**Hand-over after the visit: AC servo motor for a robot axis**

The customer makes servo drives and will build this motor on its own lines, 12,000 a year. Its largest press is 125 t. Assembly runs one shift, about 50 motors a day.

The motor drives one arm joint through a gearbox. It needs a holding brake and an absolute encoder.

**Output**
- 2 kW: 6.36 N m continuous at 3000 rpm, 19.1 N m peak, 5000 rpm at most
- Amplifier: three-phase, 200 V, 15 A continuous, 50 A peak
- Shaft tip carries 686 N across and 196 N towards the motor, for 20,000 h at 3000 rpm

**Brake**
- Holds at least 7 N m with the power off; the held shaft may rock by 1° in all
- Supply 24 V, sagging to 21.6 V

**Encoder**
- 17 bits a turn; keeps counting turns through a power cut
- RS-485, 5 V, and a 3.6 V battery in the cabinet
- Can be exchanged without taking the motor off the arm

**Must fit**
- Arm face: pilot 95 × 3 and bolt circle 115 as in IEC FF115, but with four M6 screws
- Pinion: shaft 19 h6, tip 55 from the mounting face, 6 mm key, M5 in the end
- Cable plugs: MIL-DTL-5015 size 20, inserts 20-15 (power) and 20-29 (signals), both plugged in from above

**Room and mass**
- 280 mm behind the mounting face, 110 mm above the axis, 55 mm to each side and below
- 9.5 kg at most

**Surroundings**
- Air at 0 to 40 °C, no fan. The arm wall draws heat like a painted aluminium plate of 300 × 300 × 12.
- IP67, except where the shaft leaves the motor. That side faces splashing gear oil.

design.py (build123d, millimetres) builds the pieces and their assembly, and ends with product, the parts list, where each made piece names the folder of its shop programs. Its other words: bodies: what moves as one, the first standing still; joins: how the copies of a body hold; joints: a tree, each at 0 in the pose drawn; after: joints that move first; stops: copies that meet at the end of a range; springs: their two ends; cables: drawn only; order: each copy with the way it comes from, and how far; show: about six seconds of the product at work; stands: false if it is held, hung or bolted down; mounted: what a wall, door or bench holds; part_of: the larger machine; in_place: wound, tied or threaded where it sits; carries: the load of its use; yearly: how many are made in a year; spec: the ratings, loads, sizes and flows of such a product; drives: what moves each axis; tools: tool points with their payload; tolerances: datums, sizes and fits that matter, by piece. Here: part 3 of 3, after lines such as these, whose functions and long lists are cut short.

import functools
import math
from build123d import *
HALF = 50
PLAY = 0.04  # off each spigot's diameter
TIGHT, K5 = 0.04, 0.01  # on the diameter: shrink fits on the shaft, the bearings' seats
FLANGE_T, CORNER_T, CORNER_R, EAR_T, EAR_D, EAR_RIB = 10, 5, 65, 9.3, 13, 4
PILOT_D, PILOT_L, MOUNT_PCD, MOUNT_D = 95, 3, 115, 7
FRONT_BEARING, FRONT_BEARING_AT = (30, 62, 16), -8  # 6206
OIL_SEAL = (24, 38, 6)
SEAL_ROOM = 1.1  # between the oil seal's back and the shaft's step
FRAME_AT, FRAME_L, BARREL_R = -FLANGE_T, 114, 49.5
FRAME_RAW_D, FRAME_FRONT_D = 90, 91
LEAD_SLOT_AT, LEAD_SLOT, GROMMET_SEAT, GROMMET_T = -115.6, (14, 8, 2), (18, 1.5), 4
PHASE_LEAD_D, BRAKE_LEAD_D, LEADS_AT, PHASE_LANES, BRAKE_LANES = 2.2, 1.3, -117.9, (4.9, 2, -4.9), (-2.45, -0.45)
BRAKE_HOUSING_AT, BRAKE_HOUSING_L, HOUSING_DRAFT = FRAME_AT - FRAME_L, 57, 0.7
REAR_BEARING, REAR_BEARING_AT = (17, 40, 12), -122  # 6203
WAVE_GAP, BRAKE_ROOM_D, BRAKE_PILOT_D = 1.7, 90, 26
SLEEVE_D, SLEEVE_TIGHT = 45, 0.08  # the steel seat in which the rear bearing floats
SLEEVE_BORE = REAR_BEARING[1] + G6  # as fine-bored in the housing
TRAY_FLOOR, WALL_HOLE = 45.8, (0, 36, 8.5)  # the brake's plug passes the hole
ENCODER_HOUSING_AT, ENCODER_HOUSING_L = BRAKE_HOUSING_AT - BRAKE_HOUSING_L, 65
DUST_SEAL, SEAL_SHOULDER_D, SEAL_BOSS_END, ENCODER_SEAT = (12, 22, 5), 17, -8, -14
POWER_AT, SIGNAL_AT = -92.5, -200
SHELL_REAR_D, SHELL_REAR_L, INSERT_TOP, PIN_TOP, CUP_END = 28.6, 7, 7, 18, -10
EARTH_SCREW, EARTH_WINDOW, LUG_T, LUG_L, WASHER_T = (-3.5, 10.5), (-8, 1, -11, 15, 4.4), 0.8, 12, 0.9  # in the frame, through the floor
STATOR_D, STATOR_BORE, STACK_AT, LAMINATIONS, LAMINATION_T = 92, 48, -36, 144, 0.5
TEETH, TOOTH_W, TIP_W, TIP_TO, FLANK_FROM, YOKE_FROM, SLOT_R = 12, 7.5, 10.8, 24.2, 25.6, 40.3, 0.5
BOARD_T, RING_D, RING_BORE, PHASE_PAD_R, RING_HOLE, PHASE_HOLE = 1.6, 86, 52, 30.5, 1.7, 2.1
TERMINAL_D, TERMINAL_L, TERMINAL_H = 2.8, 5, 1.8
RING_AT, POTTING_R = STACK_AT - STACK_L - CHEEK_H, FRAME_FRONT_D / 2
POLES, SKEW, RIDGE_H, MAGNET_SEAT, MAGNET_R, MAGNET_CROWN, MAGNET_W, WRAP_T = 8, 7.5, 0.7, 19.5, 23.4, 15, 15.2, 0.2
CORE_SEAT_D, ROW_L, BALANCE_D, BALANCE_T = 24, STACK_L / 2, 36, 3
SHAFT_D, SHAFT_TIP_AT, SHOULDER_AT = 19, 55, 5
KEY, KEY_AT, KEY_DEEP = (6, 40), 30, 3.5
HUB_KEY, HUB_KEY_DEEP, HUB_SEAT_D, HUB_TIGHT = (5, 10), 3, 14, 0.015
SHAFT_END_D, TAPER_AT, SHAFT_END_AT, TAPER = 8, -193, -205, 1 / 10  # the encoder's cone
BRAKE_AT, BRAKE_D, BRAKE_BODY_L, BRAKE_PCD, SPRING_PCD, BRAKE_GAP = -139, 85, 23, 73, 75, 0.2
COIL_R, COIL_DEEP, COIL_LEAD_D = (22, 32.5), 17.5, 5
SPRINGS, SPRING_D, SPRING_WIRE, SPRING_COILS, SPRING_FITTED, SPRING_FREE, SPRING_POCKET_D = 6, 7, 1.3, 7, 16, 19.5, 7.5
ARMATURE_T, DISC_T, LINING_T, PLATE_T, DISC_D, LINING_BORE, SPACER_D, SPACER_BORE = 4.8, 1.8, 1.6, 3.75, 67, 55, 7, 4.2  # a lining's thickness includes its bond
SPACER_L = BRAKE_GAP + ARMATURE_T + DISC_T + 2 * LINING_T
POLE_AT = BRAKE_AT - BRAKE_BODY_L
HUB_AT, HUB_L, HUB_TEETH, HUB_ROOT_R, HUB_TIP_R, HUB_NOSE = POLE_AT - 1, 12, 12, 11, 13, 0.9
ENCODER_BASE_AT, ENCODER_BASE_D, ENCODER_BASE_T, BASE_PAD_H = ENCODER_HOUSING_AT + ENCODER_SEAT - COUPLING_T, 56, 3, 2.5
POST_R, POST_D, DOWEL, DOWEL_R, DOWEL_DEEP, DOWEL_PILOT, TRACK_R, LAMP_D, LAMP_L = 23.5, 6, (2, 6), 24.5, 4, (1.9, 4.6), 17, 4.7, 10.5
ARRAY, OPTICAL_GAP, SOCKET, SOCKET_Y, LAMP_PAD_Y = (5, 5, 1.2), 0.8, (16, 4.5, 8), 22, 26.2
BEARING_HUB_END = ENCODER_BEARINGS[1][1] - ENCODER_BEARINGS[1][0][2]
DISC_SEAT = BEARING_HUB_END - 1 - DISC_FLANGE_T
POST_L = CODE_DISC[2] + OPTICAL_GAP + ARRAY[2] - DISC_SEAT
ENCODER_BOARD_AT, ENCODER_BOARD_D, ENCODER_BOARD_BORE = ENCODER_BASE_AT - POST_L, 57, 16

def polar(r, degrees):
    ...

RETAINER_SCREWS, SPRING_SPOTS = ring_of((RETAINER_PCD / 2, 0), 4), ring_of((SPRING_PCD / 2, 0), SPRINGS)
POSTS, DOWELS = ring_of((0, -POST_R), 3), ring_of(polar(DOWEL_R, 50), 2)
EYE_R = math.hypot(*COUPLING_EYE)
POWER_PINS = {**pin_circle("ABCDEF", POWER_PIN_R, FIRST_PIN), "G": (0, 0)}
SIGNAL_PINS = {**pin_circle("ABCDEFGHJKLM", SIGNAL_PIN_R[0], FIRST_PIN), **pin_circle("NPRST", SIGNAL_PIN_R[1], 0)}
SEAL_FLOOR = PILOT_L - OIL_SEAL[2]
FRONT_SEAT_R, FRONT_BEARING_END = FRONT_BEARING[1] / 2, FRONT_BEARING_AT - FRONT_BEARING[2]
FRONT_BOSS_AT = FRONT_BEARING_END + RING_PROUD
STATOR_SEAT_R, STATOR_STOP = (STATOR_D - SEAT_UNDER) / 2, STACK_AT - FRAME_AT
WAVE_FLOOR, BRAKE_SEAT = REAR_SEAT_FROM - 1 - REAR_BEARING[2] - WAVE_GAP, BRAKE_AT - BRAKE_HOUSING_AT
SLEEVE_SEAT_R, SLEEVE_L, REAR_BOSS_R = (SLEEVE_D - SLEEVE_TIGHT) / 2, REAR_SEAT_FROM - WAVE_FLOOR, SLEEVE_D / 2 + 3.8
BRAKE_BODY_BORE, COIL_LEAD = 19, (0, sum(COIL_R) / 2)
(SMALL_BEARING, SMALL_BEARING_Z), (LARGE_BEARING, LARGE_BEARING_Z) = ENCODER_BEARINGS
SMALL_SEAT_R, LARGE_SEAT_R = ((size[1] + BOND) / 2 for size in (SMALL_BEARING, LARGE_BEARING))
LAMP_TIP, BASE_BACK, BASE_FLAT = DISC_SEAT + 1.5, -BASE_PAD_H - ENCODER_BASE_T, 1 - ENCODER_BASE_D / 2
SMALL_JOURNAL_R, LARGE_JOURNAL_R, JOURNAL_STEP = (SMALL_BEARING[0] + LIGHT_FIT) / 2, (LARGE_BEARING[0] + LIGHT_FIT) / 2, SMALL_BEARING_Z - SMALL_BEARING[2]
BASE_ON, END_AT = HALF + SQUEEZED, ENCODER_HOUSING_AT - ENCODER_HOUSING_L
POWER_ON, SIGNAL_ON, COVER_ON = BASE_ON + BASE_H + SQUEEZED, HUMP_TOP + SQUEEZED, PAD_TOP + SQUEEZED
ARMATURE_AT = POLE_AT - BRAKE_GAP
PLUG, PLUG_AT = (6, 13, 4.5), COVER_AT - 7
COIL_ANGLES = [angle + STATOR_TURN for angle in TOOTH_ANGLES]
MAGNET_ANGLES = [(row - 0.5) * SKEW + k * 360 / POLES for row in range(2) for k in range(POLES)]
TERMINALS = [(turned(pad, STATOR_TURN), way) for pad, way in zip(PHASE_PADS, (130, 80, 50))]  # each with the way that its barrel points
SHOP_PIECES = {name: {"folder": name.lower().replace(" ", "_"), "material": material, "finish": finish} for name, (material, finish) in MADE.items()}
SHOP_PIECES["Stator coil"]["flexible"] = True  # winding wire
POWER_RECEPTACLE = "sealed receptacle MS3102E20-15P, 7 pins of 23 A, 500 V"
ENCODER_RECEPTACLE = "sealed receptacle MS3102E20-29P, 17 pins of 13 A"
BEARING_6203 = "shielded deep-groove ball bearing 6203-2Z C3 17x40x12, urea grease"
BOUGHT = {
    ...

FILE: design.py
    "Rear bearing outer ring": {"bought": BEARING_6203, "material": "bearing steel 100Cr6", "finish": "steel"},
    **{f"Encoder {end} bearing {ring} ring": {"bought": f"BEARING {size}"} for end, size in (("front", 6801), ("rear", 6802)) for ring in ("inner", "outer")},  # with shields and the same grease
    "Shaft retaining ring": {"bought": "circlip DIN 471 30x1.5", "material": "spring steel", "finish": "blackened steel", "flexible": True},
    "Hub retaining ring": {"bought": "circlip DIN 471 14x1", "material": "spring steel", "finish": "blackened steel", "flexible": True},
    "Wave spring": {"bought": "wave spring washer for a 40 bore, free height 3.2, 90 N", "material": "spring steel", "finish": "blackened steel", "flexible": True},
    "Brake coil": {"bought": "solenoid coil 24 V 16 W, 1070 turns on its bobbin, class F", "material": "copper", "finish": "copper", "grams": 155},
    "Brake plug": {"bought": "keyed 2-way wire-to-wire plug and socket, 3 A, rated to 125 C", "material": "PBT-GF30", "finish": "white plastic", "grams": 1},
    "Encoder lamp": {"bought": "infrared LED 850 nm 20 mA with collimating lens, TO-46", "finish": "brass", "grams": 0.4},
    "Code disc": {"bought": "glass code disc 39x10x1 for a 17-bit absolute encoder", "material": "glass", "finish": "chrome", "grams": 2.8},
    "Turn count magnet": {"bought": "ring magnet 14x10x2.5, magnetised across", "finish": "nickel", "grams": 1.4},
    "Photodiode array": {"bought": "photodiode array with grating, three nonius tracks, QFN 5x5", "finish": "black plastic", "grams": 0.1},
    "Encoder plug": {"bought": "7-way keyed header with its plug, 2 mm pitch, 2 A, rated to 125 C", "material": "PBT-GF30", "finish": "orange plastic", "grams": 0.8},
    "Receptacle gasket": {"bought": "conductive flange gasket for shell size 20, wire mesh in silicone, 1 thick", "material": "silicone", "finish": "black rubber"},
    "Power receptacle": {"bought": POWER_RECEPTACLE, "finish": "black paint", "grams": 36},
    "Power pin": {"bought": POWER_RECEPTACLE, "material": "brass C360", "finish": "silver"},
    "Encoder receptacle": {"bought": ENCODER_RECEPTACLE, "finish": "black paint", "grams": 36},
    "Signal pin": {"bought": ENCODER_RECEPTACLE, "material": "brass C360", "finish": "silver"},
    "Earth lug": {"bought": "crimp ring terminal DIN 46234 M4 for 2.5 mm2", "material": "copper", "finish": "tin"},
    "Earth lock washer": {"bought": "spring lock washer DIN 127 B 4", "material": "spring steel", "finish": "zinc steel"},  # drawn pressed flat
    "Phase terminal": {"bought": "right-angle board-in crimp terminal for 2 mm2, tinned", "material": "copper", "finish": "tin"},
    "Toothed washer": {"bought": "serrated lock washer DIN 6798 A 3.2", "material": "spring steel", "finish": "blackened steel"},  # drawn pressed flat
    "Board dowel": {"bought": "ISO2338 2x6"},
    "Retainer screw, thread lock": {"bought": "ISO10642 M3x10"},
    "Coupling screw, thread lock": {"bought": "ISO7045 M3x6"},
    "Earth screw": {"bought": "ISO7045 M4x6"},
    "Housing screw, thread lock": {"bought": "ISO4762 M4x16", "finish": "blackened steel"},
    "Tie bolt, thread lock": {"bought": "ISO4762 M5x50", "finish": "blackened steel"},
    "Brake screw, thread lock": {"bought": "ISO4762 M4x30"},
    "Plate screw, thread lock": {"bought": "ISO4762 M4x20"},
    "Disc screw, thread lock": {"bought": "ISO4762 M3x20"},
    "Board screw, thread lock": {"bought": "ISO7045 M2.5x6"},
    "Cover screw, thread lock": {"bought": "ISO7045 M3x8", "finish": "blackened steel"},
    "Base screw, thread lock": {"bought": "ISO7045 M3x8"},
    "Foot screw, thread lock": {"bought": "ISO7045 M3x10", "finish": "blackened steel"},
    "Receptacle screw, thread lock": {"bought": "ISO7045 M3x10", "finish": "blackened steel"},

    "Rating label": {"bought": "self-adhesive polyester label 36x25", "material": "PET", "finish": "white plastic"},
    "Encoder label": {"bought": "self-adhesive polyester label 25x36", "material": "PET", "finish": "white plastic"},
    "Warning label": {"bought": "self-adhesive warning triangle 15 for hot surfaces, ISO 7010 W017", "material": "PET", "finish": "yellow plastic"},
}

FRONT, REAR, UP, DOWN = [1, 0, 0], [-1, 0, 0], [0, 0, 1], [0, 0, -1]


def copies(name, count, first=1):
    return [f"{name}-{k}" for k in range(first, first + count)]


def put(names, way, travel):
    return {"put": [names] if isinstance(names, str) else names, "from": way, "travel": travel}


def place(station, x=0, y=0):
    return [station, x, HALF + y]


def fit(d, z, size, position=0.025, ra=0.8):
    return {"at": [round(d / 2, 3), 0, z], "size": size, "position": position, "ra": ra}


def wire(d, colour, *points):
    """A lead through points (station, x, y, direction) of the housing."""
    return {"d": d, "finish": f"{colour} plastic", "through": [["housing", place(*p[:3]), p[3]] for p in points]}


def through_grommet(lane):
    return [(LEADS_AT, lane, HALF + 0.5, DOWN), (LEADS_AT, lane, HALF - GROMMET_T, DOWN)]


def service_loop(pin, r, high, *angles):
    """From a solder cup clockwise round the base's room: the slack that lets the receptacle be lifted clear for soldering and for the earth screw."""
    along, across = POWER_PINS[pin]
    start = math.degrees(math.atan2(across, along))
    return [(POWER_AT + along, across, POWER_ON + CUP_END, [*polar(1, start - 65), -0.5]), *[(POWER_AT + polar(r, a)[0], polar(r, a)[1], BASE_ON + high, [*polar(1, a - 90), 0]) for a in angles]]


def to_duct(pin, high, angles, lane):
    """The leads lie one above the other along the room's wall, and side by side in the duct."""
    return [*service_loop(pin, 12, high, *angles, -120), (POWER_AT - 17.5, lane / 2 - 1, BASE_ON + high, [-1, 0.3, -0.2]), *through_grommet(lane)]


def phase_lead(loop, lane, terminal, colour):
    (x, y), way = terminal
    dx, dy = polar(TERMINAL_L, way)
    return wire(PHASE_LEAD_D, colour, *to_duct(*loop, lane), (RING_AT - BOARD_T - TERMINAL_H, x + dx, y + dy, [0, -dx, -dy]))


def brake_lead(loop, lane, hole, high):
    return wire(BRAKE_LEAD_D, "yellow", *to_duct(*loop, lane), (LEADS_AT - 0.8, lane - 0.3, WALL_HOLE[1] + 5, [-0.3, 0, -1]),
                *[(BRAKE_HOUSING_AT + z, hole, WALL_HOLE[1], REAR) for z in (1, -5)], *to_plug(-1, high))


def earth_lead(pin):
    x, y = EARTH_SCREW
    return wire(PHASE_LEAD_D, "green", *service_loop(pin, 9.7, 8, 130, 20), (POWER_AT + 1.5, -8, BASE_ON + 5.5, [-1, 0, -0.6]), (POWER_AT + x, y - LUG_L, HALF + 2, [0, 1, 0]))


def to_plug(side, high):
    return [(BRAKE_AT + 5, side * high, TRAY_FLOOR - 4, [-0.1, 0.35 * side, 1]), (BRAKE_AT, side * (high + 5), TRAY_FLOOR + high, [-1, 1.1 * side, 0]),
            (PLUG_AT + 6, 12.2 * side, TRAY_FLOOR + high, REAR), (PLUG_AT, side * PLUG[1] / 2, TRAY_FLOOR + high, [0, -side, 0])]


def coil_lead(lane, high):
    return wire(BRAKE_LEAD_D, "yellow", *[(z, lane, COIL_LEAD[1] + 0.8, FRONT) for z in (POLE_AT + COIL_DEEP, BRAKE_AT)], (BRAKE_AT + 6, lane + 1, 33, UP), *to_plug(1, high))


def encoder_lead(way, pin, colour, high=42):
    (along, across), lane = SIGNAL_PINS[pin], 2 * (way - 3)
    return wire(1.1, colour, (SIGNAL_AT + along, across, SIGNAL_ON + CUP_END, DOWN), (SIGNAL_AT - 18, lane, high, REAR), (SIGNAL_AT - 39, lane, 30, DOWN),
                (ENCODER_BOARD_AT - BOARD_T - SOCKET[2], lane, SOCKET_Y, FRONT))


def lamp_lead(side, colour):
    """Out of the lamp's foot, between base and coupling to the rim, and back to the board."""
    across = ENCODER_BASE_AT - BASE_PAD_H / 2
    return wire(0.8, colour, (ENCODER_BASE_AT + LAMP_TIP + LAMP_L, side * 0.5, TRACK_R, FRONT), (across, side * 4.5, TRACK_R + 1, [0, side, 0.4]), (across, side * 9, 26, UP),
                (across - 4, side * 8, 30, REAR), (ENCODER_BOARD_AT, side, LAMP_PAD_Y, REAR))


STACKS = [copies("Stator lamination", LAMINATIONS, k * LAMINATIONS + 1) for k in range(TEETH)]
MAGNETS, COILS, SEPARATORS = copies("Rotor magnet", 2 * POLES), copies("Stator coil", TEETH), copies("Phase separator", TEETH)
LINERS, SADDLES, BRAKE_SPRINGS = copies("Slot liner", 2 * TEETH), copies("Tooth insulator", 2 * TEETH), copies("Brake spring", SPRINGS)
FRONT_RINGS, REAR_RINGS, SMALL_RINGS, LARGE_RINGS = ([f"{end} bearing {ring} ring-1" for ring in ("inner", "outer")] for end in ("Front", "Rear", "Encoder front", "Encoder rear"))


def wound_segment(k):
    """One T is stacked, insulated and wound while its slots are open, and then slides into its neighbour's groove."""
    liners = [put(LINERS[2 * k + side], [0, *polar(1, COIL_ANGLES[k] + turn)], 10) for side, turn in enumerate((90, -90))]
    steps = [*[put(sheet, REAR, 5) for sheet in STACKS[k]], put(SADDLES[k], FRONT, 10), put(SADDLES[TEETH + k], REAR, 10), *liners, {"put": [COILS[k]], "in_place": "wound"}]
    return [{"group": f"segment {k + 1}", "steps": steps}, put(f"@segment {k + 1}", REAR, 95)]


def level(x, y, z, place):
    return {"at": [x, y, z], "place": place}


product = {
    "name": "AC servo motor 2 kW with brake and absolute encoder",
    "yearly": 12000,
    "pieces": {**SHOP_PIECES, **BOUGHT},
    "bodies": {  # the lined disc turns with the rotor, and floats on the hub's teeth by half the brake's gap
        "housing": ["Frame-1"],
        "rotor": ["Shaft-1", "Shaft key-1", "Core key-1", *copies("Rotor core", 2), *MAGNETS, "Rotor wrap-1", *copies("Balance ring", 2), FRONT_RINGS[0], REAR_RINGS[0], "Shaft retaining ring-1",
                  "Brake hub-1", "Hub key-1", "Hub retaining ring-1", "Brake disc-1", *copies("Brake lining", 2), "Disc hub-1", "Code disc-1", "Turn count magnet-1", "Disc screw, thread lock-1",
                  SMALL_RINGS[0], LARGE_RINGS[0]],
        "armature": ["Brake armature-1"],
    },
    "joins": [
        *[[a, b, "glue"] for stack in STACKS for a, b in zip(stack, stack[1:])],  # the strip's bonding varnish
        *[["Potting-1", stack[end], "glue"] for stack in STACKS for end in (0, -1)],  # the shrunk frame also locks the twelve segments as an arch, and the key takes their torque
        ["Stator key-1", "Frame-1", "press"], ["Lead grommet-1", "Frame-1", "press"], ["Wall grommet-1", "Brake housing-1", "snap"],
        *[["Potting-1", name, "glue"] for name in ("Frame-1", "Connection ring-1", *LINERS, *SEPARATORS, *SADDLES)],  # the resin holds the coils on their teeth too
        *[[coil, "Connection ring-1", "solder"] for coil in COILS], *[[name, "Connection ring-1", "solder"] for name in copies("Phase terminal", 3)],
        *[[name, "Shaft-1", "press"] for name in (*copies("Rotor core", 2), *copies("Balance ring", 2), FRONT_RINGS[0], REAR_RINGS[0], "Brake hub-1", "Shaft key-1", "Hub key-1", "Core key-1")],  # the keys are tapped into N9 ways
        *[[f"Balance ring-{k}", f"Rotor core-{k}", "glue"] for k in (1, 2)],  # brass loosens on the shaft as it warms
        *[[magnet, f"Rotor core-{k // POLES + 1}", "glue"] for k, magnet in enumerate(MAGNETS)],
        *[["Rotor wrap-1", magnet, "glue"] for magnet in MAGNETS],
        ["Shaft retaining ring-1", "Shaft-1", "snap"], ["Hub retaining ring-1", "Shaft-1", "snap"], ["Bearing sleeve-1", "Brake housing-1", "press"],
        ["Oil seal-1", "Front flange-1", "press"], ["Dust seal-1", "Encoder housing-1", "press"],
        ["Brake coil-1", "Brake magnet body-1", "glue"], ["Brake lining-1", "Brake disc-1", "glue"], ["Brake lining-2", "Brake disc-1", "glue"],
        ["Brake plug-1", "Brake housing-1", "glue"],  # plug and socket are drawn as one; only the socket is stuck down
        *[join for inner, outer in (SMALL_RINGS, LARGE_RINGS) for join in ([inner, "Disc hub-1", "press"], [outer, "Encoder base-1", "glue"])],  # bonded under a preload of 15 N
        *[[name, "Encoder base-1", "press"] for name in copies("Board dowel", 2)],
        ["Encoder lamp-1", "Encoder base-1", "glue"], ["Code disc-1", "Disc hub-1", "glue"], ["Turn count magnet-1", "Disc hub-1", "glue"],
        ["Photodiode array-1", "Encoder board-1", "solder"], ["Encoder plug-1", "Encoder board-1", "solder"],  # only the header is soldered; its plug pulls off
        ["Rating label-1", "Frame-1", "glue"], ["Warning label-1", "Frame-1", "glue"], ["Encoder label-1", "End plate-1", "glue"],
    ],
    "joints": [
        {"name": "brake", "type": "slide", "on": "housing", "moves": "armature", "at": place(ARMATURE_AT), "axis": FRONT, "range": [0, BRAKE_GAP]},
        {"name": "rotor", "type": "hinge", "on": "housing", "moves": "rotor", "at": place(FRONT_BEARING_AT - FRONT_BEARING[2] / 2), "axis": FRONT, "after": {"brake": BRAKE_GAP}},
    ],
    "stops": [{"joint": "brake", "at": 0, "between": ["Brake armature-1", "Brake lining-1"]}, {"joint": "brake", "at": BRAKE_GAP, "between": ["Brake armature-1", "Brake magnet body-1"]}],
    "springs": [{"copy": name, "from": ["housing", place(ARMATURE_AT + SPRING_FITTED, *spot)], "to": ["armature", place(ARMATURE_AT, *spot)]} for name, spot in zip(BRAKE_SPRINGS, SPRING_SPOTS)],
    "drives": [{"joint": "rotor", "by": ["Stator coil-1", "Rotor magnet-1"], "rated": 6.36, "peak": 19.1, "speed": 30000, "brake": True}],
    "tools": [{"on": "Shaft-1", "at": place(KEY_AT), "payload_kg": 0}],  # the shaft takes a pinion or pulley; its loads stand under spec
    # The servo amplifier with its fuses and its overload trip, the contactor and the stop button stand in the robot's cabinet; the stop cuts the first two rails.
    # 200 V three-phase from the amplifier, 12.7 A rated, 42 A peak: power pins A, B, C, three 2 mm2 leads, connection ring, coils. Earth: pin D to its own screw on the frame's bare top.
    # The power base is earthed through its two floor screws, each on a toothed washer; each shell is earthed through its conductive gasket and four toothed washers.
    # 24 V from the cabinet's brake relay with its suppressor, 0.67 A: power pins E, F, two 0.5 mm2 leads, plug under the lead cover, brake coil.
    # 5 V from the amplifier, 0.1 A, and 3.6 V from the cabinet's battery: encoder pins H, G and T, S; RS-485 on C, D; shield on J; harness, plug, encoder board, lamp.
    "cables": [
        *[phase_lead(*lead) for lead in zip((("A", 11.9, [-50]), ("B", 14.4, []), ("C", 6.7, [150, 60, -30])), PHASE_LANES, TERMINALS, ("red", "white", "blue"))], earth_lead("D"),
        brake_lead(("E", 8.6, [90, -15]), BRAKE_LANES[0], -1.3, 3.2), brake_lead(("F", 10.1, [0]), BRAKE_LANES[1], 0.1, 1.4), coil_lead(-0.8, 1.4), coil_lead(0.8, 3.2),
        *[encoder_lead(way, *lead) for way, lead in enumerate((("H", "red", 47), ("G", "black"), ("T", "orange", 45.5), ("S", "white"), ("J", "green", 47), ("C", "blue", 40), ("D", "grey")))],
        lamp_lead(-1, "red"), lamp_lead(1, "black"),
    ],
    "order": [
        put("Frame-1", UP, 10), put("Stator key-1", UP, 10),
        {"group": "stator", "steps": [*[step for k in range(TEETH) for step in wound_segment(k)], put(SEPARATORS, REAR, 90), put("Connection ring-1", REAR, 10), put(copies("Phase terminal", 3), REAR, 10)]},
        put("@stator", REAR, 100),  # into the frame at 160 C, guided by the key's round end
        put("Lead grommet-1", UP, 10), {"put": ["Potting-1"], "in_place": "poured"},
        {"group": "rotor", "steps": [
            put("Shaft-1", UP, 10), put("Balance ring-1", REAR, 175), put("Core key-1", UP, 8),  # rings and cores slide on free at 250 C
            put("Rotor core-1", REAR, 175), put("Rotor core-2", REAR, 140), put("Balance ring-2", REAR, 105),
            *[put(magnet, [0, *polar(1, angle)], 10) for magnet, angle in zip(MAGNETS, MAGNET_ANGLES)],
            {"put": ["Rotor wrap-1"], "in_place": "wound"},
            put(FRONT_RINGS, FRONT, 85), put("Shaft retaining ring-1", FRONT, 70), put(REAR_RINGS, REAR, 90),
            {"group": "flange", "steps": [put("Front flange-1", UP, 10), put("Flange O-ring-1", REAR, 20)]},
            put("@flange", FRONT, 90), put("Bearing retainer-1", REAR, 190), put(copies("Retainer screw, thread lock", 4), REAR, 20)]},
        put("@rotor", FRONT, 200), put(copies("Housing screw, thread lock", 4), FRONT, 25),
        {"group": "rear shield", "steps": [
            put("Brake housing-1", UP, 10), put("Bearing sleeve-1", FRONT, 25),  # pressed to the floor, then fine-bored true to the spigot, washed and greased
            put("Frame O-ring-1", FRONT, 10), put("Wave spring-1", FRONT, 20)]},
        put("@rear shield", REAR, 95), put(copies("Tie bolt, thread lock", 4), REAR, 70), put("Wall grommet-1", REAR, 60),
        {"group": "brake", "steps": [put("Brake magnet body-1", UP, 10), put("Brake coil-1", REAR, 20)]},
        put("@brake", REAR, 75), put(copies("Brake screw, thread lock", 3), REAR, 55),
        put("Hub key-1", UP, 8), put("Brake hub-1", REAR, 50), put("Hub retaining ring-1", REAR, 40),
        put(BRAKE_SPRINGS, REAR, 40), put("Brake armature-1", REAR, 50), put(copies("Brake spacer", 3), REAR, 25),  # the spacers are graded to the measured stack, for a gap of 0.2 within 0.02
        {"group": "disc", "steps": [put("Brake disc-1", UP, 10), put("Brake lining-1", FRONT, 5), put("Brake lining-2", REAR, 5)]},
        put("@disc", REAR, 45), put("Counter plate-1", REAR, 40), put(copies("Plate screw, thread lock", 3), REAR, 30),  # the disc is on the teeth before the screws load the springs
        put("Brake plug-1", UP, 10), put("Cover gasket-1", UP, 20), put("Lead cover-1", UP, 20), put(copies("Cover screw, thread lock", 4, 6), UP, 20),
        {"group": "encoder housing", "steps": [put("Encoder housing-1", UP, 10), put("Encoder O-ring-1", FRONT, 10), put("Dust seal-1", FRONT, 15)]},
        put("@encoder housing", REAR, 35), put(copies("Housing screw, thread lock", 4, 5), REAR, 80),
        {"group": "encoder", "steps": [
            put("Encoder base-1", UP, 10), put("Encoder lamp-1", REAR, 20), put(copies("Board dowel", 2), REAR, 10),
            {"group": "spindle", "steps": [put("Disc hub-1", UP, 10), put(LARGE_RINGS, FRONT, 20), put(SMALL_RINGS, FRONT, 15)]},
            put("@spindle", REAR, 30),
            put("Code disc-1", REAR, 10),  # its track is centred within 0.003 under a microscope as the spindle turns, and then the bond is cured
            put("Turn count magnet-1", REAR, 10), put("Encoder coupling-1", FRONT, 10), put(copies("Coupling screw, thread lock", 2), FRONT, 15)]},
        put("@encoder", REAR, 60), put("Disc screw, thread lock-1", REAR, 50), put(copies("Coupling screw, thread lock", 2, 3), REAR, 55),  # the zero is later taught with the rotor held by a phase
        {"group": "board", "steps": [put("Encoder board-1", UP, 10), put("Photodiode array-1", FRONT, 5), put("Encoder plug-1", REAR, 10)]},
        put("@board", REAR, 45), put(copies("Board screw, thread lock", 3), REAR, 45),
        put("Receptacle gasket-2", UP, 10), put(["Encoder receptacle-1", *copies("Signal pin", len(SIGNAL_PINS))], UP, 20),
        put(copies("Toothed washer", 4, 5), UP, 25), put(copies("Receptacle screw, thread lock", 4, 5), UP, 30),
        put("End gasket-1", REAR, 10), put("End plate-1", REAR, 10), put(copies("Cover screw, thread lock", 5), REAR, 15),
        put("Base gasket-1", UP, 10), put("Power base-1", UP, 10), put(copies("Toothed washer", 2, 9), UP, 30), put(copies("Base screw, thread lock", 2), UP, 35), put(copies("Foot screw, thread lock", 2), UP, 35),
        put("Earth lug-1", UP, 30), put("Earth lock washer-1", UP, 30), put("Earth screw-1", UP, 35),
        put("Receptacle gasket-1", UP, 10), put(["Power receptacle-1", *copies("Power pin", len(POWER_PINS))], UP, 20),
        put(copies("Toothed washer", 4), UP, 25), put(copies("Receptacle screw, thread lock", 4), UP, 30),
        put("Oil seal-1", FRONT, 65), put("Shaft key-1", UP, 10),
        put("Rating label-1", UP, 5), put("Warning label-1", [0, -1, 0], 5), put("Encoder label-1", REAR, 5),
    ],
    "show": [{"move": {"brake": BRAKE_GAP}, "seconds": 0.5}, {"move": {"rotor": 1080}, "seconds": 2.5}, {"move": {"rotor": 450}, "seconds": 1.5},
             {"move": {"rotor": 720}, "seconds": 1}, {"move": {"brake": 0}, "seconds": 0.5}],
    "tolerances": {
        "Shaft": {"general": "ISO 2768-mK", "datums": [[16.5, 0, FRONT_BEARING_END], [FRONT_BEARING[0] / 2, 0, FRONT_BEARING_AT - 8]], "features": [
            fit(SHAFT_D, KEY_AT, "h6"), fit(OIL_SEAL[0], 0, "h8", ra=0.4), fit(FRONT_BEARING[0] + K5, FRONT_BEARING_AT - 8, "h5", 0.012), fit(CORE_SEAT_D, STACK_AT - ROW_L, "js5"),
            fit(REAR_BEARING[0] + K5, REAR_BEARING_AT - 6, "h5", 0.012), fit(HUB_SEAT_D + HUB_TIGHT, HUB_AT - 6, "js5"), fit(DUST_SEAL[0], ENCODER_HOUSING_AT - 2, "h8", ra=0.4),
            fit(SHAFT_END_D, TAPER_AT + 1, "js5", 0.012), level(13, 0, SEAL_FLOOR - SEAL_ROOM, 0.1), level(0, -7.5, HUB_AT, 0.1)]},
        "Front flange": {"general": "ISO 2768-mK", "datums": [[40, 35, 0], [PILOT_D / 2, 0, 1]], "features": [
            fit(PILOT_D, 1, "h7"), fit(FRONT_BEARING[1], FRONT_BEARING_AT - 8, "JS7"), fit(OIL_SEAL[1], 0, "H8"), fit(FRAME_FRONT_D - PLAY, -FLANGE_T - 3, "js7"),
            level(29.5, 0, FRONT_BEARING_AT, 0.03), level(33, 0, FRONT_BOSS_AT, 0.03), level(47.5, 0, -FLANGE_T, 0.03), level(18, 0, SEAL_FLOOR, 0.1)]},
        "Frame": {"general": "ISO 2768-mK", "datums": [[47.5, 0, -FRAME_L], [STATOR_SEAT_R, 0, -60]], "features": [
            fit(2 * STATOR_SEAT_R, -60, "JS7"), fit(FRAME_FRONT_D, -10, "H7"), level(47.5, 0, 0, 0.05)]},
        "Brake housing": {"general": "ISO 2768-mK", "datums": [[47.5, 0, 0], [STATOR_SEAT_R - PLAY / 2, 0, 3]], "features": [
            fit(2 * STATOR_SEAT_R - PLAY, 3, "js7"), fit(2 * SLEEVE_SEAT_R, -4, "JS7"), fit(BRAKE_ROOM_D, 2 - BRAKE_HOUSING_L, "H7"),
            level(18, 0, WAVE_FLOOR, 0.05), level(18, 0, BRAKE_SEAT, 0.05), level(46.5, 0, -BRAKE_HOUSING_L, 0.05)]},
        "Bearing sleeve": {"general": "ISO 2768-mK", "datums": [[21.2, 0, SLEEVE_L], [SLEEVE_D / 2, 0, 7]], "features": [
            fit(SLEEVE_D, 7, "js7"), fit(SLEEVE_BORE, 7, "H6", 0.02)]},  # the bore is 40 G6, gauged in the housing and from its spigot
        **{name: {"general": "ISO 2768-mK", "datums": [[r, 0, 0]], "features": [level(r, 0, thick, band)]} for name, r, thick, band in (
            ("Brake lining", DISC_D / 2 - 3, LINING_T, 0.02), ("Brake disc", DISC_D / 2 - 3, DISC_T, 0.01), ("Brake armature", DISC_D / 2 - 3, ARMATURE_T, 0.01), ("Brake spacer", 2.8, SPACER_L, 0.01))},
        "Brake hub": {"general": "ISO 2768-mK", "datums": [[9, 0, 0]], "features": [fit(HUB_SEAT_D, HUB_L / 2, "JS6", 0.05)]},
        "Rotor core": {"general": "ISO 2768-mK", "datums": [[16, 0, 0]], "features": [fit(CORE_SEAT_D - TIGHT, ROW_L / 2, "JS6", 0.05)]},
        "Encoder housing": {"general": "ISO 2768-mK", "datums": [[46.5, 0, 0], [(BRAKE_ROOM_D - PLAY) / 2, 0, 3]], "features": [
            fit(BRAKE_ROOM_D - PLAY, 3, "js7"), fit(DUST_SEAL[1], -2, "H8"), level(EYE_R, 2.5, ENCODER_SEAT, 0.05)]},
        "Encoder base": {"general": "ISO 2768-mK", "datums": [[2.2, -POST_R, -POST_L], [LARGE_SEAT_R, 0, LARGE_BEARING_Z - 2]], "features": [
            fit(2 * LARGE_SEAT_R, LARGE_BEARING_Z - 2, "JS7"), fit(2 * SMALL_SEAT_R, SMALL_BEARING_Z - 2, "JS7", 0.015), level(11.3, 0, LARGE_BEARING_Z, 0.03), level(2.3, EYE_R, 0, 0.05),
            *[{"at": [x, y, 2 - POST_L], "d": DOWEL[0], "size": "H7", "position": 0.04} for x, y in DOWELS]]},
        "Disc hub": {"general": "ISO 2768-mK", "datums": [[8.2, 0, BEARING_HUB_END], [LARGE_JOURNAL_R, 0, LARGE_BEARING_Z - 2]], "features": [
            fit(2 * LARGE_JOURNAL_R, LARGE_BEARING_Z - 2, "h6", 0.02), fit(2 * SMALL_JOURNAL_R, SMALL_BEARING_Z - 2, "h6", 0.02), level(8, 0, DISC_SEAT, 0.02)]},
    },
    "stands": False, "mounted": ["Front flange-1"], "part_of": "industrial robot arm",
    "carries": [{"on": ["Shaft-1"], "newtons": 686}],
    "spec": {
        "size": [306, 100, 150], "grams": 8500, "volts": 200, "watts": 2000, "ip": 67, "rpm": 5000,
        "mates": [["Front flange-1", "PCD 115"]],
        "loads": [{"on": "Shaft-1", "newtons": 686, "way": DOWN, "at": place(SHAFT_TIP_AT)}, {"on": "Shaft-1", "newtons": 196, "way": REAR, "at": place(SHAFT_TIP_AT)}, {"joint": "rotor", "newton_metres": 19.1}],
    },
}
